Subject: Grippers for the tray-handling robots

We run the region's public laboratories and are preparing a four-year tender for robots that move sample trays. Each needs a small two-jaw parallel gripper worked by compressed air, with fingers fitted: 1,000 a year.

The trays are 43 and 52 mm wide and are held by the top 3 mm of their sides, without marking them. Staff must change between widths without tools. Open, the gripper should clear a tray by 1.5 mm each side. Each jaw travels 3.2 mm in 0.1 s and grips with 58 N at 7 bar; delicate trays are held at 0.5 bar. Loads reach 0.6 kg, with a threefold reserve against slipping at a friction of 0.2. The tray's centre must repeat within 0.05 mm. At rest, each jaw must survive a 111 N pull at its finger, away from the robot, and 1.7 N m of sideways moment.

With fingers and hose fittings, but without hoses, stay within 95 mm along the travel, 35 mm across and 45 mm high, and under 140 g. Some stations dry at 80 °C. Samples are open, so wear particles must not fall on them; a vacuum hose is available.

The tool plate is 20 mm wide, with four M3 screws on 19.05 x 15 mm and two 3 mm dowels 15 mm apart between them. Ports are M5, for our 4 x 2.5 mm hose; the two air hoses come from behind the plate. Our other fingers fit a 5.69 mm key with two M3 holes at 6.35 mm, the inner holes 19.05 mm apart when open. Leave a place for our magnetic position sensors, held by one M3 screw.

The tender is scored on price and spares. We aim at 400 euros complete, with seals in standard sizes. You are a precision machining shop; we understand that there is no money for casting or moulding tools, and that two fitters do all assembly.

**Design reasoning**

**Grip high, air low**

I measure z from the mounting face toward the jaws and x along the travel. Two jaws at 58 N and a friction of 0.2 hold 23.2 N. A 0.6 kg tray weighs 5.9 N, so the reserve is 3.9. What loads the mechanism is height: the air acts near the robot and the tray is gripped at the far end.

A single piston pointing at the jaws could draw them together with a wedge. With 45 degree faces and a friction of 0.1 it would need about 142 N, so a bore of just over 16 mm, and piston, stroke, cap and wedge would stack up under the jaws. I lay the cylinder along the travel instead, with two opposed pistons in one bore. At 11.1 mm the area is 96.8 mm², which gives 67.7 N each at 7 bar. Two pistons of 14.1 mm, two strokes of 3.2 and a 3 mm pin between them make 37.6 mm. With a cap at each end, that sets the length of the body, which is 44.45 x 19.05 x 26 mm.

The bore axis is at z = 6.9 and the middle of the usable pad face at about 37.2. The lever is 30.3 mm, so the guide takes 58 x 30.3 = 1.76 N m. In a plain slide as long as the 18.65 mm jaw, that means about 140 N at each end. At a friction of 0.15 it would eat 42 N of the grip. The jaws therefore run on crossed rollers, 2 mm in diameter, seven to a cage and two cages to a jaw. I buy the cages with captive rollers, because loose ones would cost the fitters hours. They run between 90 degree tracks in the jaw and in two hardened ways.

Three M2 screws draw the channel walls together until the rollers have no play. Eight set screws then clamp the ways on their ledges.

**Keeping the tray central**

Separate pistons won't share the travel by themselves. Racks and a pinion would do it, but their backlash could use up the 0.05 mm. I use a lever on the central pivot pin, with a fork at each end. A bar from each jaw carries a 1.5 mm dowel into a fork, 3.6 mm from the centre line, and the lever swings 48 degrees.

The eye is ground to 3.015 H6 and the forks are gauged to 1.52 ±0.005. At the loosest, half the fork play, taken at the slant of the lever, plus half the eye play is 0.013 + 0.010 = 0.023 mm to either side. Forks of 1.525 ±0.01 would be cheaper to cut, but they would allow 0.028, a full spread of 0.056 and just over your 0.05.

A pin under each jaw reaches through a slot in the bore wall into its piston. With 67.7 N at the bore axis, a plain 2.5 mm pin would see 67.7 x 8.8 / 1.53 = 390 MPa where it leaves the jaw. I give it a 3.53 mm head that runs into the 2.5 mm stem in a 2.2 mm radius, and the highest nominal stress falls to about 270 MPa, in hardened 42CrMo4.

**Air that starts at half a bar**

At 0.5 bar a piston has only 4.8 N. Squeezed O-rings could hold it fast, so mine float. A 9.5 x 1 ring is 0.4 mm larger than the bore, clears its groove root and is seated by the air. I estimate 1 N of drag per piston. The price is some leakage before the air seats them. The piston and cap rings are FKM, for the 80 °C stations.

The slot in the bore wall always lies between a piston's two rings, with 0.6 mm to spare, so it needs no seal. A shallow undercut keeps its edge off the rubber when the pistons are pushed in.

The middle port breaks into the room between the pistons and opens the jaws. The end port closes them, through a 0.6 mm hole to the near outer room and on through a plugged drilling to the far one. That small hole also throttles the opening stroke. Caps behind retaining rings stop the pistons when open; the pivot pin stops them when closed.

**Two trays, one pair of fingers**

The trays differ by 4.5 mm a side. Sliding fingers would need tools and lose their place. I put a pad on a post, 18.4 mm long and 9.4 wide, and let it turn a quarter. Across the travel the pads stand 57.0 mm apart open and 50.6 closed; along it, 48.0 and 41.6. Both trays get 2.5 mm of clearance a side, and each jaw keeps 0.7 mm of travel in hand when it grips. An O-ring on the post holds the setting, but nothing clicks the pad square. With 1.8 mm of clearance, an error of 2 degrees would use up the 0.3 mm to spare on the wide tray. With 1.0 mm to spare the pad may stand 6 degrees out, as 9.2 x sin 6° = 0.96 mm. Staff square it by pinching it flush with the finger's block, which is 9.5 mm square. The pad is acetal, so as not to mark the tray.

The posts stand 33.2 mm from the centre when open, outside the body's ends. The finger screws' heads reach z = 35.1 and the flat pad face ends at 39.25, so 4.1 mm is left for the 3 mm grip. The 111 N pull bends the finger at its outer screw to about 330 MPa. That rules out 6061 aluminium, so the fingers are tempered 42CrMo4.

**Metal, price and dust**

The body keeps about 12 cm³ of metal. In 6061 that is 33 g; in steel it would be 97 g and the gripper would pass 140 g. Hard anodising makes the bore its own cylinder. The jaws are 16MnCr5, hardened only on the foot with the tracks, so that the threads stay tough.

At 1,000 a year and 400 euros, with no mould money, everything we make is cut from bar, strip or sheet. Bars and fingers come from steel sold already tempered, which saves a heat treatment. Dowels, seals, cages and fittings are bought.

Five stainless plates, 0.5 mm thick, cover the channel and leave 0.3 mm beside each jaw's key. A third M5 port draws vacuum under them. The two air elbows tilt back toward the robot, with their hoses 15.4 mm from the centre plane, clear of the 20 mm plate. The vacuum hose leaves straight out from the side. Each piston carries a magnet on the side of the ports, and the sensor seat lies over one of the two.

**Putting it together**

The plug and pivot pin go in first. A setting rod screwed into each piston holds its cross slot upright while the jaw, with pin and bar, is lowered in. The lever follows between the open jaws, then ways, cages and preload. Caps, shields, fittings and fingers close it up. Cap seals change from the ends; piston seals need the jaws out first, because each jaw's pin stands in its piston. With spares scored, that stays open: will you change them yourselves or send us the gripper?

**Check against the brief**

- Travel: met, 3.2 mm a jaw.
- Time: to be tested with the robot's valve and hoses. Two one-way flow controls for the air hoses must go in the box, but aren't in the parts list yet; without them the jaws close hard.
- Grip: met on paper, 67.7 N less about 1 N of seal drag and the rollers' small friction.
- Holding at 0.5 bar: not met above 50 g, to be tested below. About 3.8 N a jaw carries only some 50 g with the threefold reserve. What do your delicate trays weigh when full? For heavier ones the robot must raise the pressure with the weight, up to about 4.7 bar at 0.6 kg. That rests on my 1 N of drag, so whether it holds them, and whether they bear it, has to be tested.
- Payload: met at 7 bar, reserve 3.9.
- Tray widths and 3 mm grip: met, without tools. The narrow tray is held on only 9 mm of pad.
- Clearance: met, 2.5 mm with the pads square and still 1.5 with them 6 degrees out. Nothing clicks them into place; whether the O-ring keeps them within those 6 degrees in daily use is to be tested.
- No marks: to be tested on your trays.
- Centring: met on paper by the lever, not shown for the pads. At the worst tolerances the full spread is 2 x (0.013 + 0.010) = 0.046 mm, against your 0.05. On the wide tray, a pad left 1 degree askew shifts the centre by 9.2 x sin 1° / 2 = 0.08 mm, so whether the grip turns it flat against its O-ring, even at 0.5 bar, must be worked out. Forks this close cost more to cut, and free running and centring are to be tested.
- Pull and sideways moment: the finger holds, at 330 MPa and, sideways, 1,700 / 27.8 = 61 MPa, against a yield of at least 650. I estimate 210 N on the worst roller, against 600 N to dent a track; to be tested.
- Size: met. 84.8 mm with the pads along the travel, 29.6 across the elbows, 39.5 high, against 95, 35 and 45.
- Mass: met by estimate, 120 to 125 g.
- 80 °C: to be tested. The pad rings are NBR and will age first. Between the way seats the aluminium grows 11.8 x 0.0000116 x 60 = 0.008 mm more than the steel; the preload left must be calculated.
- Particles: to be tested under vacuum, above all with the jaws closed, when 3.4 mm of slot lies open behind each.
- Plate, ports, finger key and sensor screw: met, with four M3 on 19.05 x 15 mm, 3 mm dowels 15 mm apart, M5 ports, the 5.69 mm key and one M3. Whether your sensors switch is to be tested.
- Standard seals: met, with 9.5 x 1, 11 x 1 and 4 x 1 mm O-rings.
- Price: not costed. Bar stock, pre-hardened steel and bought cages serve it. Machining, bought parts and two fitters' hours for 1,000 a year have yet to be added up against the 400 euros.

Thin walls are my own trade for a small body, among them 0.3 mm above the preload screws' counterbores and 0.43 mm between the closing port and the bore.

design.py (build123d, millimetres) builds the pieces and their assembly, and ends with product, the parts list, where each made piece names the folder of its shop programs. Its other words: bodies: what moves as one, the first standing still; joins: how the copies of a body hold; joints: a tree, each at 0 in the pose drawn; holds_by: the pair that keeps a setting, or hand, or load; flexible: thin and springy; stops: copies that meet at the end of a range; loops: pins that close a linkage; couples: gears, screws, belts and cables; order: each copy with the way it comes from, and how far; show: about six seconds of the product at work; stands: false if it is held, hung or bolted down; mounted: what a wall, door or bench holds; along: threaded on before the wire is fixed; planet: wheels on a carrier; part_of: the larger machine; yearly: how many are made in a year; spec: the ratings, loads, sizes and flows of such a product; drives: what moves each axis; tools: tool points with their payload; tolerances: datums, sizes and fits that matter, by piece. Part 1 of 2:

FILE: design.py
"""Low-profile two-jaw parallel pneumatic gripper with shields, purge port and offset fingers. The jaws stand open."""

import math

from build123d import *


# Fits and shop sizes
SLIP = 0.03  # close running fit
PLAY = 0.05  # turned or reamed running fit
SEAL_PLAY = 0.1  # of the pistons, with room for the anodising
EYE_PLAY, FORK_PLAY = 0.015, 0.02  # of the equalizer's ground eye and gauged forks, over the nominal size of their m6 dowels
CLEARANCE = 0.1  # under jaws and bars
PRESS, PIN_PRESS = 0.02, 0.03  # interference of the dowels and of the ground drive pins
EDGE = 0.2  # broken edge
LEAD = 0.3  # lead-in chamfer
DRILL_POINT = 140
REAM_STOCK, REAM_RUNOUT = 0.2, 0.5  # a pilot hole is this much smaller and deeper than its reamed seat
PITCH = {1.6: 0.35, 2: 0.4, 3: 0.5, 5: 0.8}  # ISO 261 coarse threads
STROKE = 3.2  # of each jaw
PRESSURE, STROKE_TIME = 7, 0.1  # bar, seconds
JAW_FORCE, JAW_PULL = 58, 111  # rated grip and static pull of each jaw, N
JAW_MOMENT = 1700  # rated static moment of each jaw about x and z, N mm

# Body
BODY_L, BODY_W, BODY_H = 44.45, 19.05, 26
END_X, SIDE_Y = BODY_L / 2, BODY_W / 2
SEAT_D, SEAT_Z, SEAT_X = 13, 7.5, 18.8  # the cap's seat and its shoulder
BORE_D, BORE_Z = 11.1, 6.9  # lower than the seats, to clear the closing port
BORE_LEAD, BORE_LEAD_ANGLE = 0.25, 30  # eases the piston seals in, unbroken all round
BORE_RAMP = BORE_LEAD / math.tan(math.radians(BORE_LEAD_ANGLE))
GROOVE_D, GROOVE_W, GROOVE_MARGIN = 13.6, 0.6, 0.5  # for a 13 mm internal retaining ring
SEAT_RAMP, SEAT_LEAD_ANGLE = GROOVE_MARGIN, 20  # ISO 3601-2 lead-ins for the cap seal, at the mouth and again behind the groove
SEAT_LEAD = SEAT_RAMP * math.tan(math.radians(SEAT_LEAD_ANGLE))
GROOVE_END = GROOVE_MARGIN + GROOVE_W
CHANNEL_W, CHANNEL_Z = 7.8, 18.2
WAY_SEAT_Y = 5.9
POCKET_Z = 14.2  # floor under the synchronizer
WELL_L, WELL_W, WELL_R = 9, 10.8, 2.2  # lets the equalizer down
SLOT_W, SLOT_OVERRUN, SLOT_FLARE = 2.9, 0.2, 0.55  # for the drive pins, which never meet its ends
UNDERCUT_D, UNDERCUT_RUNOUT = 10, 0.35  # sinks each slot's edge out of the seals' reach, between ramps like the lead-in
UNDERCUT_Z = BORE_Z + BORE_D / 2 + BORE_LEAD - UNDERCUT_D / 2

# Mounting face: four M3 and two 3 H7 holes for ISO 2338 dowels
MOUNT_X, MOUNT_Y, MOUNT_M, MOUNT_DEPTH = 19.05, 15, 3, 4
DOWEL_D = 3

# Air: three M5 x 0.8 ports with flat sealing faces (x, z)
OPEN_PORT, PURGE_PORT = (0, 11.2), (-8.2, 16.9)
CLOSE_PORT = (-16.5, 13.6)
PORTS = (CLOSE_PORT, OPEN_PORT, PURGE_PORT)
PORT_M, PORT_DEPTH, PORT_DRILL, PURGE_DRILL = 5, 4.5, 5.7, 6.5  # for ISO 16030 studs up to 4 long, with their gasket
FEED_D, FEED_Y, FEED_Z, FEED_DEPTH = 0.6, 4.15, 11.95, 1.8  # through the shoulder into the closing port; throttles the opening jaws to 0.25 m/s
GALLERY_D, GALLERY_Y, GALLERY_Z, GALLERY_DEPTH = 1.7, -6.3, 13.1, 41.7  # links the two outer rooms
SCALLOP_D, SCALLOP_OFFSET = 7, 4.8  # opens the gallery into each cap's seat, outside the shoulder
GALLERY_STEP = 21.5  # depth of its wider first half
GALLERY_ANGLE = math.atan2(GALLERY_Z - SEAT_Z, GALLERY_Y)
SCALLOP_Y, SCALLOP_Z = SCALLOP_OFFSET * math.cos(GALLERY_ANGLE), SEAT_Z + SCALLOP_OFFSET * math.sin(GALLERY_ANGLE)
PLUG_D, PLUG_L = 2, 3

# Seat for the sensor kit: an M3 hole between two shallow round grooves
SENSOR_X, SENSOR_Z, SENSOR_M, SENSOR_SPREAD = 11.1, 8.2, 3, 9.8
SENSOR_DEPTH, SENSOR_DRILL = 2.5, 3.3
SENSOR_R, SENSOR_SINK = 5, 0.2
SENSOR_GROOVES = ((-1.5, SENSOR_Z - SENSOR_SPREAD / 2), (5.3, SENSOR_Z + SENSOR_SPREAD / 2))  # start x, z

# Preload screws, ISO 4762: they draw the channel's walls together by up to 0.025, until the graded rollers have no play
PRELOAD_M, PRELOAD_L, PRELOAD_PITCH = 2, 16, 19.85
PRELOAD_Z = 23.65
PRELOAD_XS = (-PRELOAD_PITCH, 0, PRELOAD_PITCH)
PRELOAD_HOLE, PRELOAD_BORE, PRELOAD_SINK = 2.2, 4.1, 2.05  # the head has more play than the shank
CAP_SCREWS = {2: (3.8, 1.5), 3: (5.5, 2.5)}  # head and key

# Way screws, ISO 4026: under the shields, they clamp each roller way down on its ledge
WAY_SCREW_M, WAY_SCREW_L, WAY_SCREW_KEY, WAY_SCREW_THREAD = 2, 3, 0.9, 4.5
WAY_SCREW_XS, WAY_SCREW_Y = (5.6, 14.8), 5.5

# Pins, pistons, caps and seals
PIVOT_D, PIVOT_L = 3, 18  # pressed flush with the mounting face
PIN_D, PIN_L, PIN_HEAD_D, PIN_GRIP = 2.5, 16, 3.5, 3.3  # drive pins and their depth in the jaws' lugs
PIN_BLEND, PIN_LEAD = 1.4, 0.5  # length of the radius between head and stem, and the tip's chamfer
PIN_NOSE_ANGLE = 30  # the head's lead-in, which widens bar and lug without shaving them
PISTON_D, INNER_LAND, OUTER_LAND = BORE_D - SEAL_PLAY, 0.8, 0.5
# Floating piston seals: each O-ring is 0.4 larger than the bore and clears its groove's root; the air seats it on the flank
PISTON_SEAL, PISTON_CORD, PISTON_GLAND, PISTON_ROOT = 9.5, 1, 1.15, 9
SEAL_RESERVE = 0.6  # from groove to slot at the ends of the stroke
SEAL_X = STROKE + PIN_D / 2 + SLOT_OVERRUN + SEAL_RESERVE + PISTON_GLAND / 2
PISTON_INNER, PISTON_OUTER = SEAL_X + PISTON_GLAND / 2 + INNER_LAND, SEAL_X + PISTON_GLAND / 2 + OUTER_LAND  # its ends, from the drive pin
DRIVE_X = PIVOT_D / 2 + PISTON_INNER + STROKE  # closed, the pistons meet the pivot pin
SLOT_X, SLOT_L = DRIVE_X - STROKE / 2, STROKE + PIN_D + 2 * SLOT_OVERRUN
UNDERCUT_L = SLOT_L + 2 * (UNDERCUT_RUNOUT - BORE_RAMP)
YOKE_W, YOKE_L = PIN_D + PLAY, PIN_D + 0.6  # the piston's cross slot lets the pin float sideways
PULLER_M, PULLER_DEPTH = 3, 3  # a setting rod screws in to place and to draw the piston
CLOCK_D, CLOCK_Y, CLOCK_DEPTH = 1.5, 3.1, 1.5  # the rod's peg turns the slot upright and the magnet to the ports
MAGNET_D, MAGNET_T, MAGNET_Y, MAGNET_POCKET = 4, 2, 3, 4.1
RING_BORE, RING_T, RING_GAP, RING_TURN = 11.5, 0.5, 2.6, 245
RING_LUG_D, RING_LUG_R, RING_LUG_ANGLE, RING_HOLE = 2.2, 5.4, 26, 1  # eyes for the pliers
RING_X = END_X - GROOVE_MARGIN - RING_T
CAP_D, CAP_T, CAP_EDGE, CAP_BOSS_D = 12.8, 2.1, 0.25, 7  # its diagonal is 12.9, so it can't wedge in the seat
CAP_X = RING_X - CAP_T  # the air holds it against its ring, clear of the shoulder
CAP_BOSS = CAP_X - DRIVE_X - PISTON_OUTER  # the open stop
CAP_SEAL, CAP_CORD, CAP_GLAND, CAP_ROOT = 11, 1, 1.3, 11.4  # stretched on its root, the O-ring fits the lead-ins and is squeezed 19 per cent
CAP_FITTED_CORD = CAP_CORD * math.sqrt((CAP_SEAL + CAP_CORD) / (CAP_ROOT + CAP_CORD))

# Jaws: the 5.69 key and two M3 holes take the user's fingers
JAW_L, KEY_W, JAW_TOP, JAW_GAP = 18.65, 5.69, 29.5, 0.3
JAW_Z = CHANNEL_Z + CLEARANCE
JAW_H, JAW_X = JAW_TOP - JAW_Z, JAW_GAP / 2 + STROKE
FINGER_HOLE_X, FINGER_PITCH, FINGER_M, FINGER_SCREW_L, JAW_THREAD = 9.525, 6.35, 3, 6, 4.3
FINGER_XS = (FINGER_HOLE_X, FINGER_HOLE_X + FINGER_PITCH)
NOTCH_R, NOTCH_L, NOTCH_TOP = 1.25, 3.8, 26.8  # passes the preload screws and the centre shield
LUG_W, LUG_H, LUG_R, LUG_ROOT = 6, 2.6, 2.5, 0.5  # holds the drive pin below the tracks
PIVOT_ROOM_D, PIVOT_ROOM_H = 4, 0.6  # clears a pivot pin of the greatest length

# Crossed-roller guides
ROLLER_D, ROLLER_L, ROLLER_PITCH, ROLLERS = 2, 1.8, 2.5, 7
GUIDE_GAP, GUIDE_Z = 0.5, 20.2
GUIDE_SLIP = 0.005  # behind each way until the preload screws are tightened, so that the cages slide in
RAIL_W, RAIL_H = 6.5, PRELOAD_Z - NOTCH_R - JAW_Z  # the jaw's foot, which carries its tracks
GUIDE_Y = (RAIL_W + GUIDE_GAP) / 2
VEE_DEPTH = ROLLER_D / math.sqrt(2) - GUIDE_GAP / 2
RELIEF_W, RELIEF_DEPTH = 0.4, 1.3  # at the root of each vee
FUNNEL_R, FUNNEL_OUT = VEE_DEPTH + LEAD, 0.2  # a countersink just beyond each end of a track leads the rollers in
WAY_L, WAY_H = 44.3, 2 * (GUIDE_Z - CHANNEL_Z)
WAY_T = WAY_SEAT_Y - GUIDE_Y - GUIDE_GAP / 2
CAGE_L, CAGE_H, CAGE_T, CAGE_R = 20, 3.6, 0.4, 0.5  # the end shield and the other cage stop it from creeping off the jaw
CAGE_SPINE, CAGE_HOLE = 1.6, 0.8  # the rib that wraps the rollers, and the holes to draw the cage by
CAGE_X = JAW_X + JAW_L / 2 - STROKE / 4
ROLLER_XS = [(k - (ROLLERS - 1) / 2) * ROLLER_PITCH for k in range(ROLLERS)]
ROLLER_SEATS = [Pos(X=x) * Rot(X=45 * (-1) ** k) for k, x in enumerate(ROLLER_XS)]

# Synchronizer
SYNC_ARM, BAR_PIN_D, BAR_PIN_L = 3.6, 1.5, 3
BAR_Z, BAR_T = POCKET_Z + CLEARANCE, 1.8
BAR_EYE_T, BAR_STEP = JAW_Z - LUG_H - BAR_Z, LUG_W / 2 + 0.02  # the eye lies under the jaw's lug, and the step clocks it on the lug's flat
BAR_W, BAR_ROOT, BAR_BOSS, BAR_R = 7.2, 4.6, 1.5, 1.6
BAR_PIN_X, BAR_INNER = STROKE / 2 - DRIVE_X, PIVOT_D / 2 + 2 * CLEARANCE
PIN_HEAD_L = PIN_GRIP + BAR_EYE_T
PIN_FLARE = (PIN_HEAD_D + PIN_PRESS - PIN_D) / 2
PIN_RADIUS = (PIN_BLEND ** 2 + PIN_FLARE ** 2) / (2 * PIN_FLARE)
LEVER_L, LEVER_W, LEVER_T, LEVER_HUB, LEVER_R, FORK_ROOT = 9.2, 3.4, 2, 5, 0.7, 2.6
LEVER_EYE, FORK_W = PIVOT_D + EYE_PLAY, BAR_PIN_D + FORK_PLAY
FORK_BAND = 0.005  # plus or minus, on a fork's width and on the place of its flanks
LEVER_Z = BAR_Z + BAR_T + SLIP
SWING = math.degrees(math.atan2(STROKE / 2, SYNC_ARM))

# Shields and their slotted screws
SHIELD_T, SHIELD_SLOT, SHIELD_BRIDGE, SHIELD_R = 0.5, 6.3, 6.1, 0.25
SEAM_X, SEAM = 4.4, 0.1
SHIELD_XS, SHIELD_Y, SHIELD_HOLE = (7.3, 16.7), 7.4, 1.8
END_SHIELD_H, END_SCREW_Z = 8.8, 19.8
END_SHIELD_Z = BODY_H - END_SHIELD_H / 2
SHIELD_END = END_X + SHIELD_T  # the top shields lap over the end shields
SHIELD_M, SHIELD_SCREW_L, SHIELD_THREAD = 1.6, 3, 3.1
PAN_D, PAN_H, PAN_RIM, PAN_SLOT, PAN_SLOT_DEPTH = 3.2, 1.25, 0.35, 0.45, 0.7
TOP_SCREW_TURNS = (75, 110, 70, 60, 170, 125, 140, 130)
LABEL_L, LABEL_H, LABEL_T, LABEL_R, LABEL_Z = 32, 16, 0.1, 3, 11.1

# Fingers, posts and pads
FINGER_W, FINGER_UNDER, FINGER_SEAT, FINGER_TOP, FINGER_STEP_X = 7.4, 28.2, 32.1, 33.3, 19.7
KEYWAY_END, KEYWAY_R, FINGER_HOLE = 26.5, 1.6, 3.4
POST_X, BLOCK, BLOCK_H, BLOCK_BEVEL, NECK_R = 33.2, 9.5, 12.7, 1.3, 1  # far enough out to clear a tray with the pads 6 degrees askew
BLOCK_Z = FINGER_TOP - BLOCK_H
POST_HOLE, POST_LEAD = 5, 0.4
POST_HEAD_D = 6.3
POST_HEAD_H, POST_PRESS, POST_GRIP = 1.5, 0.03, 5  # pressed only under its shoulder; the rest is a pilot
PAD_L, PAD_W, PAD_H, PAD_SINK_D = 18.4, 9.4, 6.1, 6.4
PAD_HOLE, PAD_PLAY = 5.6, 0.1
POST_H = PAD_H + PLAY
PAD_RING, PAD_CORD, PAD_GLAND, PAD_RING_Z = 4, 1, 1.3, 2.3  # an O-ring on the post, squeezed 20 per cent, keeps the pad where it is set

# Fittings: M5 swivel hose elbows and an M5 barb, for 4 x 2.5 hose
FITTING_BORE, FITTING_THREAD = 1.8, 3.3
GASKET_D, GASKET_T = 6.8, 0.5
ELBOW_W, ELBOW_BALL, ELBOW_FOOT, ELBOW_SINK_D, ELBOW_SINK, ELBOW_TURN = 8.2, 11.7, 1.3, 7, 1.6, 30
ELBOW_Z = GASKET_T + ELBOW_FOOT + ELBOW_W / 2
STUD_HEAD_D, STUD_HEAD_H, STUD_SLOT, STUD_SLOT_DEPTH = 6.5, 1.5, 1.1, 0.8
STUD_WAIST_D, STUD_WAIST_L = 3.8, 4
STUD_L = ELBOW_Z + ELBOW_W / 2 - ELBOW_SINK + GASKET_T
NIPPLE_D, NIPPLE_L, NIPPLE_CONE_D, NIPPLE_CONE, NIPPLE_THREAD = 2.6, 11.9, 3.7, 10, 4
NUT_D, NUT_L, NUT_MOUTH, NUT_PITCH = 6.4, 6.7, 4.5, 0.5
KNURL_TEETH, KNURL_ROWS, KNURL_STEP, KNURL_H = 20, 8, 0.7, 0.3
STUD_TURNS, BARB_TURN = (120, 175), 15
BARB_HEX, BARB_HEX_H, BARB_L, BARB_STEM_D, BARB_D, BARB_TIP_D, BARB_CONE = 7, 3, 8.2, 2.5, 3.2, 2.2, 2.4

# Turns that point a piece's z out of a face of the body
UNDERSIDE, PORT_SIDE, LABEL_SIDE = (180, 0, 0), (-90, 0, 0), (90, 0, 0)
ENDS = {-1: (0, -90, 0), 1: (0, 90, 0)}
STANDING = (Align.CENTER, Align.CENTER, Align.MIN)
HANGING = (Align.CENTER, Align.CENTER, Align.MAX)


def drill_depth(m, thread):
    """A blind tap needs two pitches of hole under it."""
    return thread + 2 * PITCH[m]


def point_depth(d):
    return d / 2 / math.tan(math.radians(DRILL_POINT / 2))


def turned(outline):
    """The solid that a list of (radius, z) sweeps about z."""
    with BuildPart() as solid:
        with BuildSketch(Plane.XZ) as section:
            with BuildLine():
                Polyline(*outline, close=True)
            make_face()
        revolve(section.sketch, axis=Axis.Z)
    return solid.part


def stepped_hole(*steps, lead=0.0, pointed=True):
    """A hole down from z = 0 in (diameter, depth) steps, with a chamfered mouth and the drill's point."""
    outline, top = [(0, 0)] + [(steps[0][0] / 2 + lead, 0)] * (lead > 0), lead
    for d, depth in steps:
        outline += [(d / 2, -top), (d / 2, -depth)]
        top = depth
    return turned(outline + [(0, -top - pointed * point_depth(steps[-1][0]))])


def tapped_hole(m, thread, drill=None, lead=EDGE / 2):
    """With a drill depth of its own it has a flat floor."""
    return stepped_hole((m, thread), (m - PITCH[m], drill or drill_depth(m, thread)), lead=lead, pointed=not drill)


def reamed_hole(d, depth, lead):
    return stepped_hole((d, depth), (round(d - REAM_STOCK, 1), depth + REAM_RUNOUT), lead=lead)


def flared_slot(length, width, flare, angle, depth):
    """A slot along x, down from z = 0, whose mouth is chamfered at that angle to its walls."""
    with BuildPart() as slot:
        with BuildSketch() as mouth:
            SlotOverall(length + 2 * flare, width + 2 * flare)
        extrude(mouth.sketch, amount=-flare / math.tan(math.radians(angle)), taper=angle)
        with BuildSketch() as throat:
            SlotOverall(length, width)
        extrude(throat.sketch, amount=-depth)
    return slot.part


def make_body():
    with BuildPart() as body:
        Box(BODY_L, BODY_W, BODY_H, align=STANDING)
        chamfer(body.edges().filter_by(Axis.Z), EDGE)
        chamfer(body.faces().sort_by(Axis.Z)[0].edges(), EDGE)

        # cylinder bore with its lead-ins, and the undercut at each drive pin's slot
        half = [(BORE_D / 2, SEAT_X - BORE_RAMP), (BORE_D / 2 + BORE_LEAD, SEAT_X), (0, SEAT_X)]
        bore = turned([(r, -x) for r, x in reversed(half)] + half)
        with Locations(Location((0, 0, BORE_Z), ENDS[1])):
            add(bore, mode=Mode.SUBTRACT)
        ramp_end = UNDERCUT_L / 2 + 2 * BORE_RAMP
        half = [(UNDERCUT_D / 2, UNDERCUT_L / 2), (UNDERCUT_D / 2 - 2 * BORE_LEAD, ramp_end), (0, ramp_end)]
        undercut = turned([(r, -x) for r, x in reversed(half)] + half)
        with Locations(*[Location((end * SLOT_X, 0, UNDERCUT_Z), turn) for end, turn in ENDS.items()]):
            add(undercut, mode=Mode.SUBTRACT)

        # cap seats and ring grooves, with a lead-in before and behind each groove; tumbling rounds their edges
        wall, root, shoulder = SEAT_D / 2, GROOVE_D / 2, SEAT_X - END_X
        seat = turned([(0, 0), (wall + SEAT_LEAD, 0), (wall, -SEAT_RAMP), (root, -GROOVE_MARGIN), (root, -GROOVE_END),
                       (wall + SEAT_LEAD, -GROOVE_END), (wall, -GROOVE_END - SEAT_RAMP), (wall, shoulder), (0, shoulder)])
        with Locations(*[Location((end * END_X, 0, SEAT_Z), turn) for end, turn in ENDS.items()]):
            add(seat, mode=Mode.SUBTRACT)

        # jaw channel, way seats, synchronizer pocket and drive pin slots
        with Locations((0, 0, CHANNEL_Z)):
            Box(BODY_L, CHANNEL_W, BODY_H, align=STANDING, mode=Mode.SUBTRACT)
            Box(BODY_L, 2 * (WAY_SEAT_Y + GUIDE_SLIP), WAY_H + PLAY, align=STANDING, mode=Mode.SUBTRACT)
        with BuildSketch(Plane.XY.offset(POCKET_Z)):
            SlotCenterToCenter(2 * DRIVE_X, CHANNEL_W)
            RectangleRounded(WELL_L, WELL_W, WELL_R)
        extrude(amount=BODY_H - POCKET_Z, mode=Mode.SUBTRACT)
        slot = flared_slot(SLOT_L, SLOT_W, SLOT_FLARE, BORE_LEAD_ANGLE, POCKET_Z - BORE_Z)
        with Locations(*[(end * SLOT_X, 0, POCKET_Z) for end in ENDS]):
            add(slot, mode=Mode.SUBTRACT)
        clamp = tapped_hole(WAY_SCREW_M, WAY_SCREW_THREAD)
        with Locations(*way_screw_places(BODY_H)):
            add(clamp, mode=Mode.SUBTRACT)

        # mounting face
        mount, dowel = tapped_hole(MOUNT_M, MOUNT_DEPTH), reamed_hole(DOWEL_D, MOUNT_DEPTH, EDGE / 2)
        pivot = stepped_hole((PIVOT_D - PRESS, CHANNEL_Z), lead=EDGE / 2, pointed=False)
        with Locations(Location((0, 0, 0), UNDERSIDE)):
            add(pivot, mode=Mode.SUBTRACT)
            with GridLocations(MOUNT_X, MOUNT_Y, 2, 2):
                add(mount, mode=Mode.SUBTRACT)
            with GridLocations(0, MOUNT_Y, 1, 2):
                add(dowel, mode=Mode.SUBTRACT)

        # ports and air passages
        for (x, z), drill in zip(PORTS, (PORT_DRILL, PORT_DRILL, PURGE_DRILL)):
            port = tapped_hole(PORT_M, PORT_DEPTH, drill)
            with Locations(Location((x, SIDE_Y, z), PORT_SIDE)):
                add(port, mode=Mode.SUBTRACT)
        feed = stepped_hole((FEED_D, FEED_DEPTH))
        with Locations(Location((-SEAT_X, FEED_Y, FEED_Z), ENDS[-1])):
            add(feed, mode=Mode.SUBTRACT)
        plug_seat = stepped_hole((PLUG_D - PRESS, PLUG_L), (PLUG_D - REAM_STOCK, GALLERY_STEP), lead=EDGE)
        gallery = stepped_hole((GALLERY_D, GALLERY_DEPTH))
        with Locations(Location((END_X, GALLERY_Y, GALLERY_Z), ENDS[1])):
            add(plug_seat, mode=Mode.SUBTRACT)
            add(gallery, mode=Mode.SUBTRACT)
        with Locations(*[Location((end * SEAT_X, SCALLOP_Y, SCALLOP_Z), turn) for end, turn in ENDS.items()]):
            Cylinder(SCALLOP_D / 2, GROOVE_W, align=STANDING, mode=Mode.SUBTRACT)

        # sensor seat
        sensor = tapped_hole(SENSOR_M, SENSOR_DEPTH, SENSOR_DRILL, LEAD)
        with Locations(Location((SENSOR_X, SIDE_Y, SENSOR_Z), PORT_SIDE)):
            add(sensor, mode=Mode.SUBTRACT)
        for x, z in SENSOR_GROOVES:
            with Locations(Location((x, SIDE_Y + SENSOR_R - SENSOR_SINK, z), ENDS[1])):
                Cylinder(SENSOR_R, BODY_L, align=STANDING, mode=Mode.SUBTRACT)
                Sphere(SENSOR_R, mode=Mode.SUBTRACT)

        # preload screws: through the port-side wall, tapped in the other
        clear = stepped_hole((PRELOAD_BORE, PRELOAD_SINK), (PRELOAD_HOLE, SIDE_Y), pointed=False)
        with Locations(*[Location((x, SIDE_Y, PRELOAD_Z), PORT_SIDE) for x in PRELOAD_XS]):
            add(clear, mode=Mode.SUBTRACT)
        thread = stepped_hole((PRELOAD_M, SIDE_Y), lead=LEAD, pointed=False)
        with Locations(*[Location((x, -SIDE_Y, PRELOAD_Z), LABEL_SIDE) for x in PRELOAD_XS]):
            add(thread, mode=Mode.SUBTRACT)

        # shield screws
        shield = tapped_hole(SHIELD_M, SHIELD_THREAD)
        with Locations(*top_screw_places(BODY_H), *end_screw_places(END_X)):
            add(shield, mode=Mode.SUBTRACT)
    return body.part


def top_screw_places(z):
    return [Location((end * x, side * SHIELD_Y, z)) for side in (1, -1) for end in (-1, 1) for x in SHIELD_XS]


def end_screw_places(x):
    return [Location((end * x, side * SHIELD_Y, END_SCREW_Z), turn) for end, turn in ENDS.items() for side in (-1, 1)]


def way_screw_places(z):
    return [Location((end * x, side * WAY_SCREW_Y, z)) for side in (1, -1) for end in (-1, 1) for x in WAY_SCREW_XS]


def make_piston():
    """A spool along x about the drive pin's slot, with a seal at each end and a pocket for the magnet; its outer end is +x"""
    with BuildPart() as piston:
        with BuildSketch(Plane.YZ.offset(-PISTON_INNER)):
            Circle(PISTON_D / 2)
        extrude(amount=PISTON_INNER + PISTON_OUTER)
        chamfer(piston.edges().filter_by(GeomType.CIRCLE), EDGE)
        with BuildSketch(Plane.XY):
            with Locations((-SEAL_X, PISTON_ROOT / 2), (SEAL_X, PISTON_ROOT / 2)):
                Rectangle(PISTON_GLAND, PISTON_D / 2, align=(Align.CENTER, Align.MIN))
        revolve(axis=Axis.X, mode=Mode.SUBTRACT)
        yoke = flared_slot(YOKE_L, YOKE_W, PIN_LEAD, 45, PISTON_D / 2)
        with Locations(*[turn * Pos(Z=PISTON_D / 2) * Rot(Z=90) for turn in (Rot(), Rot(*UNDERSIDE))]):
            add(yoke, mode=Mode.SUBTRACT)
        with Locations(Location((0, MAGNET_Y, 0), PORT_SIDE)):
            Cylinder(MAGNET_POCKET / 2, PISTON_D, align=STANDING, mode=Mode.SUBTRACT)
        puller, clock = tapped_hole(PULLER_M, PULLER_DEPTH), stepped_hole((CLOCK_D, CLOCK_DEPTH), lead=EDGE)
        with Locations(Location((PISTON_OUTER, 0, 0), ENDS[1])):
            add(puller, mode=Mode.SUBTRACT)
        with Locations(Location((PISTON_OUTER, CLOCK_Y, 0), ENDS[1])):
            add(clock, mode=Mode.SUBTRACT)
    return piston.part


def make_bore_cap():
    """Its inner face is z = 0; the boss under it stops the opening piston."""
    with BuildPart() as cap:
        Cylinder(CAP_D / 2, CAP_T, align=STANDING)
        chamfer(cap.edges().filter_by(GeomType.CIRCLE), CAP_EDGE)
        Cylinder(CAP_BOSS_D / 2, CAP_BOSS, align=HANGING)
        with BuildSketch(Plane.XZ):
            with Locations((CAP_ROOT / 2, CAP_T / 2)):
                Rectangle(CAP_CORD, CAP_GLAND, align=(Align.MIN, Align.CENTER))
        revolve(axis=Axis.Z, mode=Mode.SUBTRACT)
    return cap.part


def vee_groove(length):
    """The 90 degree track with its grinding relief and lead-ins, along x, cut into a face at y = 0 that looks toward +y."""
    with BuildPart() as groove:
        with BuildSketch(Plane.YZ) as section:
            Polygon((0, -VEE_DEPTH), (0, VEE_DEPTH), (-VEE_DEPTH, 0), align=None)
            Rectangle(RELIEF_DEPTH, RELIEF_W, align=(Align.MAX, Align.CENTER))
        extrude(section.sketch, amount=length / 2, both=True)
        with Locations(*[Location((end * (length / 2 + FUNNEL_OUT), 0, 0), LABEL_SIDE) for end in ENDS]):
            Cone(FUNNEL_R, 0, FUNNEL_R, align=STANDING)
    return groove.part


def lug_outline():
    """About the drive pin; the flat at -x clocks the synchronizing bar."""
    with BuildSketch() as outline:
        Rectangle(LUG_W, LUG_W)
        fillet(outline.vertices().group_by(Axis.X)[-1], LUG_R)
    return outline.sketch


def make_jaw():
    """Inner end at x = 0, underside of the foot at z = 0."""
    with BuildPart() as jaw:
        Box(JAW_L, 2 * RAIL_W, RAIL_H, align=(Align.MIN, Align.CENTER, Align.MIN))
        extrude(Pos(X=DRIVE_X - JAW_X) * lug_outline(), amount=LUG_H, dir=(0, 0, -1))
        fillet(jaw.faces().filter_by(Plane.XY).sort_by(Axis.Z)[1].inner_wires()[0].edges(), LUG_ROOT)
        Box(2 * JAW_L, RAIL_W, 2 * JAW_H, mode=Mode.INTERSECT)
        Box(JAW_L, KEY_W, JAW_H, align=(Align.MIN, Align.CENTER, Align.MIN))
        chamfer(jaw.faces().sort_by(Axis.Z)[-1].edges(), EDGE)
        Cylinder(PIVOT_ROOM_D / 2, PIVOT_ROOM_H, align=STANDING, mode=Mode.SUBTRACT)
        track = vee_groove(JAW_L)
        with Locations((JAW_L / 2, 0, GUIDE_Z - JAW_Z)):
            with Locations(Pos(Y=RAIL_W / 2), Rot(Z=180) * Pos(Y=RAIL_W / 2)):
                add(track, mode=Mode.SUBTRACT)
        with BuildSketch(Plane.XZ):
            with Locations((0, RAIL_H)):
                RectangleRounded(2 * NOTCH_L, NOTCH_TOP - PRELOAD_Z + NOTCH_R, NOTCH_R, align=(Align.CENTER, Align.MIN))
            with Locations((JAW_L, PRELOAD_Z - JAW_Z)):
                SlotCenterToCenter(2 * (JAW_X + JAW_L - PRELOAD_PITCH), 2 * NOTCH_R)
        extrude(amount=KEY_W, both=True, mode=Mode.SUBTRACT)
        thread, pin_seat = tapped_hole(FINGER_M, JAW_THREAD), reamed_hole(PIN_HEAD_D, PIN_GRIP, EDGE)
        with Locations(*[(x - JAW_X, 0, JAW_H) for x in FINGER_XS]):
            add(thread, mode=Mode.SUBTRACT)
        with Locations(Location((DRIVE_X - JAW_X, 0, -LUG_H), UNDERSIDE)):
            add(pin_seat, mode=Mode.SUBTRACT)
    return jaw.part


def make_drive_pin():
    """Hangs from z = 0: its head is pressed through the bar into the jaw, and runs in a long radius into the stem that enters the piston"""
    head, stem, blend_end = (PIN_HEAD_D + PIN_PRESS) / 2, PIN_D / 2, -PIN_HEAD_L - PIN_BLEND
    nose = head - LEAD * math.tan(math.radians(PIN_NOSE_ANGLE))
    with BuildPart() as pin:
        with BuildSketch(Plane.XZ):
            with BuildLine():
                Polyline((head, -PIN_HEAD_L), (head, -LEAD), (nose, 0), (0, 0), (0, -PIN_L), (stem - PIN_LEAD, -PIN_L),
                         (stem, PIN_LEAD - PIN_L), (stem, blend_end))
                TangentArc((stem, blend_end), (head, -PIN_HEAD_L), tangent=(0, 1))
            make_face()
        revolve(axis=Axis.Z)
    return pin.part


def make_roller_way():
    """The track face is y = 0"""
    with BuildPart() as way:
        Box(WAY_L, WAY_T, WAY_H, align=(Align.CENTER, Align.MAX, Align.CENTER))
        chamfer(way.edges().filter_by(Axis.Y), LEAD)
        add(vee_groove(WAY_L), mode=Mode.SUBTRACT)
    return way.part


def bar_corners():
    """The eye's end first; the arm passes the pivot pin and widens round its own pin."""
    half, outer, tip = BAR_W / 2, SYNC_ARM + BAR_BOSS, BAR_PIN_X - BAR_BOSS
    knee = BAR_PIN_X + BAR_BOSS / 2
    return [(half, -half), (half, half), (knee + outer - half, half), (knee, outer), (tip, outer), (tip, BAR_INNER),
            (-BAR_ROOT, BAR_INNER), (-BAR_ROOT, -half)]


def bar_outline():
    with BuildSketch() as outline:
        Polygon(*bar_corners(), align=None)
        fillet(outline.vertices().filter_by_position(Axis.X, BAR_PIN_X, 0), BAR_R)
        fillet(outline.vertices().group_by(Axis.X)[0], LEVER_R)
        fillet(outline.vertices().group_by(Axis.X)[-1], BAR_W / 2 - CLEARANCE)
    return outline.sketch


def make_sync_bar():
    """Its eye is pressed on the drive pin, and its arm carries the pin for the equalizer"""
    with BuildPart() as bar:
        extrude(bar_outline(), amount=BAR_T)
        with Locations((-BAR_STEP, 0, BAR_EYE_T)):
            Box(BAR_W, 2 * BAR_W, BAR_T, align=(Align.MIN, Align.CENTER, Align.MIN), mode=Mode.SUBTRACT)
        with Locations(Location((0, 0, 0), UNDERSIDE)):
            CounterSinkHole(PIN_HEAD_D / 2, (PIN_HEAD_D + EDGE) / 2, counter_sink_angle=90)
        with Locations((BAR_PIN_X, SYNC_ARM)):
            Hole((BAR_PIN_D - PRESS) / 2)
    return bar.part


def lever_outline():
    with BuildSketch() as outline:
        RectangleRounded(LEVER_L, LEVER_W, LEVER_R)
        Circle(LEVER_HUB / 2)
    return outline.sketch


def make_equalizer():
    """A lever with a fork at each end; it goes on with its chamfered face down"""
    with BuildPart() as lever:
        extrude(lever_outline(), amount=LEVER_T)
        fork = flared_slot(LEVER_L - 2 * FORK_ROOT, FORK_W, EDGE, 45, LEVER_T)
        with Locations(*[(end * LEVER_L / 2, 0, LEVER_T) for end in ENDS]):
            add(fork, mode=Mode.SUBTRACT)
        with Locations((0, 0, LEVER_T)):
            CounterSinkHole(LEVER_EYE / 2, LEVER_EYE / 2 + LEAD, counter_sink_angle=90)
    return lever.part


def make_centre_shield():
    """Bridges the channel between the jaws and runs on along one side of each."""
    slot, bridge, seam = SHIELD_SLOT / 2, SHIELD_BRIDGE / 2, SEAM_X - SEAM / 2
    half = [(-seam, -SIDE_Y), (SHIELD_END, -SIDE_Y), (SHIELD_END, -slot), (bridge, -slot), (bridge, slot), (seam, slot)]
    with BuildPart() as shield:
        with BuildSketch() as blank:
            Polygon(*half, *[(-x, -y) for x, y in half], align=None)
            fillet(blank.vertices().filter_by_position(Axis.X, -bridge, bridge), SHIELD_R)
        extrude(amount=SHIELD_T)
        with Locations(*[(end * x, -end * SHIELD_Y) for end in (-1, 1) for x in SHIELD_XS]):
            Hole(SHIELD_HOLE / 2)
    return shield.part


def make_side_shield():
    """Seam at x = 0, row of screws on y = 0."""
    with BuildPart() as shield:
        with Locations((SEAM / 2, SHIELD_SLOT / 2 - SHIELD_Y)):
            Box(SHIELD_END - SEAM_X - SEAM / 2, SIDE_Y - SHIELD_SLOT / 2, SHIELD_T, align=Align.MIN)
        with Locations(*[(x - SEAM_X, 0) for x in SHIELD_XS]):
            Hole(SHIELD_HOLE / 2)
    return shield.part


def make_end_shield():
    with BuildPart() as shield:
        with BuildSketch():
            RectangleRounded(BODY_W, END_SHIELD_H, SHIELD_R)
        extrude(amount=SHIELD_T)
        with Locations(*[(side * SHIELD_Y, END_SCREW_Z - END_SHIELD_Z) for side in (-1, 1)]):
            Hole(SHIELD_HOLE / 2)
    return shield.part


def make_label():
    with BuildPart() as label:
        with BuildSketch():
            RectangleRounded(LABEL_L, LABEL_H, LABEL_R)
        extrude(amount=LABEL_T)
    return label.part


def finger_outline():
    """Seen from above, with the post at the origin."""
    block, bar, tip = BLOCK / 2, FINGER_W / 2, JAW_X - POST_X
    half = [(tip, -bar), (-block, -bar), (-block, -block), (block, -block)]
    with BuildSketch() as outline:
        Polygon(*half, *[(x, -y) for x, y in reversed(half)], align=None)
        fillet(outline.vertices().filter_by_position(Axis.X, -block, -block).filter_by_position(Axis.Y, -bar, bar), NECK_R)
    return outline.sketch


def make_finger():
    """A keyed bar that ends in a block beside the body; origin on the post's axis, on top of the block."""
    with BuildPart() as finger:
        extrude(finger_outline(), amount=-BLOCK_H)
        chamfer(finger.edges().group_by(Axis.Z)[0].sort_by(Axis.X)[-1], BLOCK_BEVEL)
        with Locations((-BLOCK / 2, 0, FINGER_UNDER - FINGER_TOP)):
            Box(POST_X, BLOCK, BLOCK_H, align=(Align.MAX, Align.CENTER, Align.MAX), mode=Mode.SUBTRACT)
        with Locations((FINGER_STEP_X - POST_X, 0, 0)):
            Box(POST_X, BLOCK, FINGER_TOP - FINGER_SEAT, align=(Align.MAX, Align.CENTER, Align.MAX), mode=Mode.SUBTRACT)
        with BuildSketch(Plane.XY.offset(FINGER_UNDER - FINGER_TOP)):
            with Locations((KEYWAY_END - POST_X, 0)):
                RectangleRounded(POST_X, KEY_W + PLAY, KEYWAY_R, align=(Align.MAX, Align.CENTER))
        extrude(amount=JAW_TOP - FINGER_UNDER, mode=Mode.SUBTRACT)
        with Locations(*[(x - POST_X, 0) for x in FINGER_XS]):
            Hole(FINGER_HOLE / 2)
        CounterSinkHole(POST_HOLE / 2, (POST_HOLE + EDGE) / 2, counter_sink_angle=90)
        with Locations(Location((0, 0, -BLOCK_H), UNDERSIDE)):
            CounterSinkHole(POST_HOLE / 2, POST_HOLE / 2 + POST_LEAD, counter_sink_angle=90)
    return finger.part


def make_pad_post():
    """The shoulder that stops on the finger is z = 0."""
    with BuildPart() as post:
        grip, pilot = (POST_HOLE + POST_PRESS) / 2, (POST_HOLE - PLAY) / 2
        add(turned([(0, 0), (grip, 0), (grip, -POST_GRIP), (pilot, -POST_GRIP - LEAD), (pilot, -BLOCK_H), (0, -BLOCK_H)]))
        Cylinder((PAD_HOLE - PAD_PLAY) / 2, POST_H, align=STANDING)
        with Locations((0, 0, POST_H)):
            Cylinder(POST_HEAD_D / 2, POST_HEAD_H, align=HANGING)
        ends = post.edges().filter_by(GeomType.CIRCLE).sort_by(Axis.Z)
        chamfer([ends[0], ends[-1]], LEAD)
        with BuildSketch(Plane.XZ):
            with Locations((PAD_RING / 2, PAD_RING_Z)):
                Rectangle(PAD_CORD, PAD_GLAND, align=(Align.MIN, Align.CENTER))
        revolve(axis=Axis.Z, mode=Mode.SUBTRACT)
    return post.part


def make_pad():
    """Turns stiffly on its post, to lie across the travel or along it."""
    with BuildPart() as pad:
        Box(PAD_W, PAD_L, PAD_H, align=STANDING)
        chamfer(pad.edges().filter_by(Axis.Z), EDGE)
        chamfer(pad.edges().group_by(Axis.Z)[0] + pad.edges().group_by(Axis.Z)[-1], EDGE)
        hole = stepped_hole((PAD_SINK_D, POST_HEAD_H + PLAY), (PAD_HOLE, PAD_H), lead=LEAD, pointed=False)
        with Locations((0, 0, PAD_H)):
            add(hole, mode=Mode.SUBTRACT)
        with Locations((0, 0, PAD_H - POST_HEAD_H - PLAY)):
            CounterSinkHole(PAD_HOLE / 2, PAD_HOLE / 2 + EDGE, counter_sink_angle=90)
    return pad.part


# Bought parts


def make_cap_screw(m, length):
    head, key = CAP_SCREWS[m]
    with BuildPart() as screw:
        Cylinder(head / 2, m, align=STANDING)
        fillet(screw.edges().sort_by(Axis.Z)[-1], m / 5)
        Cylinder(m / 2, length, align=HANGING)
        chamfer(screw.edges().sort_by(Axis.Z)[0], 0.12 * m)
        with BuildSketch(Plane.XY.offset(m)):
            RegularPolygon(key / 2, 6, major_radius=False)
        extrude(amount=-0.55 * m, mode=Mode.SUBTRACT)
        with Locations((0, 0, 0.45 * m)):
            Cone(0, key / 2, point_depth(key), align=HANGING, mode=Mode.SUBTRACT)
    return screw.part


def make_way_screw():
    with BuildPart() as screw:
        Cylinder(WAY_SCREW_M / 2, WAY_SCREW_L, align=HANGING)
        chamfer(screw.edges().sort_by(Axis.Z)[0], 0.12 * WAY_SCREW_M)
        with BuildSketch():
            RegularPolygon(WAY_SCREW_KEY / 2, 6, major_radius=False)
        extrude(amount=-0.6 * WAY_SCREW_M, mode=Mode.SUBTRACT)
    return screw.part


def make_roller_cage():
    """A moulded strip whose pockets wrap each roller and keep it captive at its 45 degrees"""
    with BuildPart() as cage:
        with BuildSketch(Plane.XZ):
            RectangleRounded(CAGE_L, CAGE_H, CAGE_R)
            with GridLocations(CAGE_L - 2 * CAGE_HOLE, CAGE_H / 2, 2, 2):
                Circle(CAGE_HOLE / 2, mode=Mode.SUBTRACT)
        extrude(amount=CAGE_T / 2, both=True)
        Box(ROLLERS * ROLLER_PITCH + CAGE_T, CAGE_SPINE, CAGE_SPINE, rotation=(45, 0, 0))
        with Locations(*ROLLER_SEATS):
            Cylinder(ROLLER_D / 2 + SLIP, ROLLER_L + 2 * SLIP, mode=Mode.SUBTRACT)
    return cage.part


def make_shield_screw():
    with BuildPart() as screw:
        with BuildSketch(Plane.XZ):
            with BuildLine():
                Polyline((0, PAN_H), (0, 0), (PAN_D / 2, 0), (PAN_D / 2, PAN_RIM))
                TangentArc((0, PAN_H), (PAN_D / 2, PAN_RIM), tangent=(1, 0))
            make_face()
        revolve(axis=Axis.Z)
        Cylinder(SHIELD_M / 2, SHIELD_SCREW_L, align=HANGING)
        chamfer(screw.edges().sort_by(Axis.Z)[0], EDGE)
        with Locations((0, 0, PAN_H)):
            Box(PAN_D, PAN_SLOT, PAN_SLOT_DEPTH, align=HANGING, mode=Mode.SUBTRACT)
    return screw.part


def make_pin(d, length, edge=None):
    with BuildPart() as pin:
        Cylinder(d / 2, length, align=STANDING)
        chamfer(pin.edges().filter_by(GeomType.CIRCLE), edge or d / 10)
    return pin.part


def make_o_ring(bore, cord):
    with BuildPart() as ring:
        Torus((bore + cord) / 2, cord / 2)
    return ring.part


def make_retaining_ring():
    with BuildPart() as ring:
        with BuildSketch():
            Circle(GROOVE_D / 2)
            Circle(RING_BORE / 2, mode=Mode.SUBTRACT)
            Rectangle(GROOVE_D, RING_GAP, align=(Align.MIN, Align.CENTER), mode=Mode.SUBTRACT)
            with PolarLocations(RING_LUG_R, 2, -RING_LUG_ANGLE, 4 * RING_LUG_ANGLE):
                Circle(RING_LUG_D / 2)
                Circle(RING_HOLE / 2, mode=Mode.SUBTRACT)
        extrude(amount=RING_T)
    return ring.part


def make_gasket():
    with BuildPart() as gasket:
        Cylinder(GASKET_D / 2, GASKET_T, align=STANDING)
        Hole(PORT_M / 2)
    return gasket.part


def make_elbow():
    """Swivels until its stud is tightened; the stud passes along z, the hose nipple points along x."""
    root = ELBOW_W / 2
    nipple = turned([(0, 0), (PORT_M / 2, 0), (PORT_M / 2, root + NIPPLE_THREAD), (NIPPLE_CONE_D / 2, root + NIPPLE_THREAD),
                     (NIPPLE_CONE_D / 2, NIPPLE_CONE - LEAD), (NIPPLE_D / 2, NIPPLE_CONE), (NIPPLE_D / 2, NIPPLE_L), (0, NIPPLE_L)])
    with BuildPart() as elbow:
        Box(ELBOW_W, ELBOW_W, ELBOW_W)
        Sphere(ELBOW_BALL / 2, mode=Mode.INTERSECT)
        Cylinder(GASKET_D / 2, root + ELBOW_FOOT, align=HANGING)
        with Locations(Rot(*ENDS[1])):
            add(nipple)
            Cylinder(FITTING_BORE / 2, NIPPLE_L, align=STANDING, mode=Mode.SUBTRACT)
        with Locations((0, 0, root)):
            CounterBoreHole((PORT_M + PLAY) / 2, ELBOW_SINK_D / 2, ELBOW_SINK)
    return elbow.part


def make_elbow_stud():
    """The hollow screw; z = 0 is the port's face."""
    middle, shank, waist = ELBOW_Z, PORT_M / 2, STUD_WAIST_D / 2
    low, high = middle - STUD_WAIST_L / 2, middle + STUD_WAIST_L / 2
    with BuildPart() as stud:
        add(turned([(0, -FITTING_THREAD), (shank - LEAD, -FITTING_THREAD), (shank, LEAD - FITTING_THREAD), (shank, low), (waist, low),
                    (waist, high), (shank, high), (shank, STUD_L), (0, STUD_L)]))
        with Locations((0, 0, STUD_L)):
            Cylinder(STUD_HEAD_D / 2, STUD_HEAD_H, align=STANDING)
        chamfer(stud.edges().sort_by(Axis.Z)[-1], EDGE)
        with Locations((0, 0, STUD_L + STUD_HEAD_H)):
            Box(STUD_HEAD_D, STUD_SLOT, STUD_SLOT_DEPTH, align=HANGING, mode=Mode.SUBTRACT)
        with Locations((0, 0, high)):
            Cylinder(FITTING_BORE / 2, STUD_L + FITTING_THREAD, align=HANGING, mode=Mode.SUBTRACT)
        with Locations((0, 0, middle)):
            Cylinder(FITTING_BORE / 2 - EDGE / 2, PORT_M, rotation=ENDS[1], mode=Mode.SUBTRACT)
    return stud.part


def make_elbow_nut():
    """Diamond-knurled; clamps the hose on the nipple."""
    root = NUT_D / 2 - PLAY
    wide, long = 0.95 * math.pi * root / KNURL_TEETH, 0.95 * KNURL_STEP
    with BuildPart() as tooth:
        with BuildSketch(Plane.YZ) as base:
            Polygon((wide, 0), (0, long), (-wide, 0), (0, -long), align=None)
        loft([base.sketch.face(), Vertex(KNURL_H + PLAY, 0, 0)])
    with BuildPart() as nut:
        Cylinder(NUT_D / 2, NUT_L, align=STANDING)
        chamfer(nut.edges().filter_by(GeomType.CIRCLE), EDGE / 2)
        rows = [Location((0, 0, NUT_L / 2 + (k - (KNURL_ROWS - 1) / 2) * KNURL_STEP), k * 180 / KNURL_TEETH) for k in range(KNURL_ROWS)]
        with Locations(*rows):
            with PolarLocations(root, KNURL_TEETH):
                add(tooth.part)
        Cylinder(PORT_M / 2, NIPPLE_THREAD + LEAD, align=STANDING, mode=Mode.SUBTRACT)
        Hole(NUT_MOUTH / 2)
    return nut.part


def make_purge_barb():
    """z = 0 is the face under the hexagon."""
    shank, stem, corner, tip = PORT_M / 2, BARB_STEM_D / 2, BARB_HEX / math.sqrt(3), -FITTING_THREAD - GASKET_T
    crown = turned([(0, 0), (corner, 0), (corner, BARB_HEX_H - LEAD), (BARB_HEX / 2 - PLAY, BARB_HEX_H), (0, BARB_HEX_H)])
    spigots = turned([(0, tip), (shank - LEAD, tip), (shank, tip + LEAD), (shank, BARB_HEX_H / 2), (stem + LEAD, BARB_HEX_H), (stem, BARB_HEX_H + LEAD),
                      (stem, BARB_L - BARB_CONE), (BARB_D / 2, BARB_L - BARB_CONE), (BARB_TIP_D / 2, BARB_L), (0, BARB_L)])
    with BuildPart() as barb:
        with BuildSketch():
            RegularPolygon(BARB_HEX / 2 - PLAY / 2, 6, major_radius=False)
        extrude(amount=BARB_HEX_H)
        add(crown, mode=Mode.INTERSECT)
        add(spigots)
        Hole(FITTING_BORE / 2)
    return barb.part

# Places: jaw A is the one at -x, and jaw B is the same turned half round
HANDS = (Rot(Z=180), Rot(Z=0))
PISTONS = [Pos(end * DRIVE_X, 0, BORE_Z) for end in ENDS]
BORE_ENDS = [Location((0, 0, SEAT_Z), turn) for turn in ENDS.values()]
CAGES = [hand * Pos(CAGE_X, side * GUIDE_Y, GUIDE_Z) for hand in HANDS for side in (-1, 1)]
ROLLER_PLACES = [place * seat for place in CAGES for seat in ROLLER_SEATS]
PORT_FACES = [Location((x, SIDE_Y, z), PORT_SIDE) for x, z in PORTS]
ELBOWS = [port * Pos(Z=ELBOW_Z) * Rot(Z=90 + ELBOW_TURN) for port in PORT_FACES[:2]]

if __name__ == "__main__":
    jaw, piston, bar, finger, post, pad = make_jaw(), make_piston(), make_sync_bar(), make_finger(), make_pad_post(), make_pad()
    cap, way, cage, side_shield, end_shield = make_bore_cap(), make_roller_way(), make_roller_cage(), make_side_shield(), make_end_shield()
    pin, bar_pin, roller = make_drive_pin(), make_pin(BAR_PIN_D, BAR_PIN_L), make_pin(ROLLER_D, ROLLER_L, EDGE / 2)
    magnet, ring = make_pin(MAGNET_D, MAGNET_T, EDGE), make_retaining_ring()
    piston_seal, cap_seal, pad_ring = make_o_ring(PISTON_SEAL, PISTON_CORD), make_o_ring(CAP_ROOT, CAP_FITTED_CORD), make_o_ring(PAD_RING, PAD_CORD)
    preload_screw, finger_screw = make_cap_screw(PRELOAD_M, PRELOAD_L), make_cap_screw(FINGER_M, FINGER_SCREW_L)
    way_screw, shield_screw = make_way_screw(), make_shield_screw()
    elbow, stud, nut, gasket = make_elbow(), make_elbow_stud(), make_elbow_nut(), make_gasket()
    assembly = Compound(children=[
        Location() * make_body(),  # Body-1
        Location() * make_pin(PIVOT_D, PIVOT_L),  # Pivot pin-1
        Location((END_X - PLUG_L, GALLERY_Y, GALLERY_Z), ENDS[1]) * make_pin(PLUG_D, PLUG_L),  # Passage plug-1
        *[place * Rot(Y=turn) * piston for place, turn in zip(PISTONS, (180, 0))],  # Piston
        *[place * Location((end * SEAL_X, 0, 0), ENDS[1]) * piston_seal for place in PISTONS for end in ENDS],  # Piston seal
        *[place * Location((0, MAGNET_Y, 0), PORT_SIDE) * magnet for place in PISTONS],  # Magnet
        *[end * Pos(Z=CAP_X) * cap for end in BORE_ENDS],  # Bore cap
        *[end * Pos(Z=CAP_X + CAP_T / 2) * cap_seal for end in BORE_ENDS],  # Cap seal
        *[end * Pos(Z=RING_X) * Rot(Z=RING_TURN) * ring for end in BORE_ENDS],  # Retaining ring
        *[hand * Pos(DRIVE_X, 0, BAR_Z) * bar for hand in HANDS],  # Sync bar
        *[hand * Pos(DRIVE_X + BAR_PIN_X, SYNC_ARM, BAR_Z) * bar_pin for hand in HANDS],  # Bar pin
        Pos(Z=LEVER_Z + LEVER_T) * Rot(Z=90 - SWING) * Rot(*UNDERSIDE) * make_equalizer(),  # Equalizer-1
        *[hand * Pos(JAW_X, 0, JAW_Z) * jaw for hand in HANDS],  # Jaw
        *[hand * Pos(DRIVE_X, 0, BAR_Z + PIN_HEAD_L) * pin for hand in HANDS],  # Drive pin
        *[hand * Pos(0, WAY_T - WAY_SEAT_Y, GUIDE_Z) * way for hand in HANDS],  # Roller way
        *[place * way_screw for place in way_screw_places(CHANNEL_Z + WAY_H + WAY_SCREW_L)],  # Way screw
        *[place * cage for place in CAGES],  # Roller cage
        *[place * Pos(Z=-ROLLER_L / 2) * roller for place in ROLLER_PLACES],  # Roller
        *[Location((x, SIDE_Y - PRELOAD_SINK, PRELOAD_Z), PORT_SIDE) * preload_screw for x in PRELOAD_XS],  # Preload screw
        Pos(Z=BODY_H) * make_centre_shield(),  # Centre shield-1
        *[hand * Pos(SEAM_X, SHIELD_Y, BODY_H) * side_shield for hand in HANDS],  # Side shield
        *[hand * Plane.YZ.offset(END_X).location * Pos(Y=END_SHIELD_Z) * end_shield for hand in HANDS],  # End shield
        *[place * Rot(Z=turn) * shield_screw for place, turn in zip(top_screw_places(BODY_H + SHIELD_T), TOP_SCREW_TURNS)],  # Shield screw
        *[place * Rot(Z=90) * shield_screw for place in end_screw_places(END_X + SHIELD_T)],  # Shield screw
        Location((0, -SIDE_Y, LABEL_Z), LABEL_SIDE) * make_label(),  # Label-1
        *[hand * Pos(POST_X, 0, FINGER_TOP) * finger for hand in HANDS],  # Finger
        *[hand * Pos(x, 0, FINGER_SEAT) * finger_screw for hand in HANDS for x in FINGER_XS],  # Finger screw
        *[hand * Pos(POST_X, 0, FINGER_TOP) * post for hand in HANDS],  # Pad post
        *[hand * Pos(POST_X, 0, FINGER_TOP + PAD_RING_Z) * pad_ring for hand in HANDS],  # Pad ring
        *[hand * Pos(POST_X, 0, FINGER_TOP + PLAY) * pad for hand in HANDS],  # Pad
        *[port * gasket for port in PORT_FACES],  # Gasket
        *[port * Pos(Z=STUD_L - GASKET_T) * gasket for port in PORT_FACES[:2]],  # Gasket
        *[place * elbow for place in ELBOWS],  # Elbow
        *[port * Rot(Z=turn) * stud for port, turn in zip(PORT_FACES, STUD_TURNS)],  # Elbow stud
        *[place * Location((ELBOW_W / 2, 0, 0), ENDS[1]) * nut for place in ELBOWS],  # Elbow nut
        PORT_FACES[2] * Pos(Z=GASKET_T) * Rot(Z=BARB_TURN) * make_purge_barb(),  # Purge barb-1
    ])


def copies(name, first, last=None):
    return [f"{name}-{k}" for k in range(first, (last or first) + 1)]


def thread(male, d, pitch, start, end):
    return {"male": male, "d": d, "pitch": pitch, "from": list(start), "to": list(end)}


def roller_axis(place):
    """The axis about which a roller turns forward while its jaw closes."""
    axis, at = place.z_axis.direction, place.position
    return list(axis * math.copysign(1, -at.X * at.Y * axis.Z))


def cage_rollers(k):
    return copies("Roller", ROLLERS * (k - 1) + 1, ROLLERS * k)


def spot(place, x=0.0, y=0.0, z=0.0):
    return [round(v, 3) for v in (place * Pos(x, y, z)).position]


SIDES = ((1, "A", -1), (2, "B", 1))  # copy number, letter, end of the body
CAGE_SIDES = [(2 * k - 2 + j, k, letter, end) for k, letter, end in SIDES for j in (1, 2)]
ROLLER_SIDES = [(ROLLERS * (n - 1) + j + 1, n, letter) for n, k, letter, end in CAGE_SIDES for j in range(ROLLERS)]
ROLLER_RATIO = math.degrees(1 / ROLLER_D)  # degrees for each mm of the jaw
PISTON_FORCE = round(math.pi / 4 * BORE_D ** 2 * PRESSURE / 10)
STAINLESS = {"material": "stainless steel 304", "finish": "stainless steel"}
HARDENED = {"material": "bearing steel 100Cr6", "finish": "steel"}
PLATED = {"material": "brass C360", "finish": "nickel"}
ELBOW_UNIT = "M5 swivel hose elbow for 4 x 2.5 hose, nickel-plated brass"
CAGE_UNIT = f"crossed-roller cage, glass-filled polyamide for 120 C, cut to {ROLLERS} captive graded rollers {ROLLER_D} x {ROLLER_L} at {ROLLER_PITCH} pitch"
UP, OUT = [0, 0, 1], [0, 1, 0]

# No electrics: the host's four-way valve feeds up to 7 bar to the two elbows, and the barb takes purge air or vacuum.
# Bore, seals, guides and synchronizer take PFPE cleanroom grease. The floating rings drag about 1 N a piston, against 2.9 N at 0.3 bar.
product = {
    "name": "Two-jaw parallel pneumatic gripper",
    "yearly": 1000,
    "pieces": {
        "Body": {"folder": "body", "material": "aluminium 6061-T6", "finish": "#b5b29c anodised aluminium"},
        "Piston": {"folder": "piston", "material": "aluminium 6061-T6", "finish": "anodised aluminium"},
        "Bore cap": {"folder": "bore_cap", "material": "aluminium 6061-T6", "finish": "#b5b29c anodised aluminium"},
        "Jaw": {"folder": "jaw", "material": "case-hardening steel 16MnCr5", "finish": "nickel"},
        "Drive pin": {"folder": "drive_pin", "material": "alloy steel 42CrMo4", "finish": "steel"},
        "Roller way": {"folder": "roller_way", **HARDENED},
        "Sync bar": {"folder": "sync_bar", "material": "alloy steel 42CrMo4", "finish": "blackened steel"},
        "Equalizer": {"folder": "equalizer", "material": "spring steel", "finish": "steel"},
        "Centre shield": {"folder": "centre_shield", **STAINLESS},
        "Side shield": {"folder": "side_shield", **STAINLESS},
        "End shield": {"folder": "end_shield", **STAINLESS},
        "Label": {"folder": "label", "material": "PET", "finish": "#d5d7da plastic"},
        "Finger": {"folder": "finger", "material": "alloy steel 42CrMo4", "finish": "nickel"},
        "Pad post": {"folder": "pad_post", "material": "stainless steel 303", "finish": "stainless steel"},
        "Pad": {"folder": "pad", "material": "acetal (POM)", "finish": "black plastic"},
        "Pivot pin": {"bought": f"hardened dowel pin ISO 8734 {PIVOT_D} m6 x {PIVOT_L}", **HARDENED},
        "Bar pin": {"bought": f"hardened dowel pin {BAR_PIN_D} m6 x {BAR_PIN_L}", **HARDENED},
        "Passage plug": {"bought": f"ISO2338 {PLUG_D}x{PLUG_L}"},
        "Roller cage": {"bought": CAGE_UNIT, "material": "PA6-GF30", "finish": "white plastic"},
        "Roller": {"bought": CAGE_UNIT, **HARDENED},
        "Magnet": {"bought": f"MAGNET {MAGNET_D}x{MAGNET_T}"},  # in a grade for 150 C
        "Piston seal": {"bought": f"ORING {PISTON_SEAL}x{PISTON_CORD}", "material": "rubber FKM", "finish": "black rubber"},
        "Cap seal": {"bought": f"ORING {CAP_SEAL}x{CAP_CORD}", "material": "rubber FKM", "finish": "black rubber"},
        "Pad ring": {"bought": f"ORING {PAD_RING}x{PAD_CORD}", "material": "rubber NBR", "finish": "black rubber"},
        "Retaining ring": {"bought": f"internal retaining ring {SEAT_D} x {RING_T} with plier eyes", "material": "stainless spring steel 301",
                           "finish": "stainless steel", "flexible": True},
        # these four kinds of screw go in with medium threadlocker
        "Preload screw": {"bought": f"ISO4762 M{PRELOAD_M}x{PRELOAD_L}", "finish": "stainless steel"},
        "Way screw": {"bought": f"ISO4026 M{WAY_SCREW_M}x{WAY_SCREW_L}", "finish": "stainless steel"},
        "Finger screw": {"bought": f"ISO4762 M{FINGER_M}x{FINGER_SCREW_L}", "finish": "stainless steel"},
        "Shield screw": {"bought": f"slotted round head screw M{SHIELD_M} x {SHIELD_SCREW_L}, A2", **STAINLESS,
                         "threads": [thread(True, SHIELD_M, PITCH[SHIELD_M], (0, 0, 0), (0, 0, -SHIELD_SCREW_L))]},
        "Gasket": {"bought": "M5 fitting gasket", "material": "PA6", "finish": "#c9ccd2 plastic"},
        "Elbow": {"bought": f"{ELBOW_UNIT}: body", **PLATED,
                  "threads": [thread(True, PORT_M, NUT_PITCH, (ELBOW_W / 2, 0, 0), (ELBOW_W / 2 + NIPPLE_THREAD, 0, 0))]},
        "Elbow stud": {"bought": f"{ELBOW_UNIT}: hollow screw", **PLATED,
                       "threads": [thread(True, PORT_M, PITCH[PORT_M], (0, 0, GASKET_T), (0, 0, -FITTING_THREAD))]},
        "Elbow nut": {"bought": f"{ELBOW_UNIT}: knurled nut", **PLATED,
                      "threads": [thread(False, PORT_M, NUT_PITCH, (0, 0, 0), (0, 0, NIPPLE_THREAD + LEAD))]},
        "Purge barb": {"bought": "M5 barb fitting for 4 x 2.5 hose, nickel-plated brass", **PLATED,
                       "threads": [thread(True, PORT_M, PITCH[PORT_M], (0, 0, 0), (0, 0, -FITTING_THREAD - GASKET_T))]},
    },
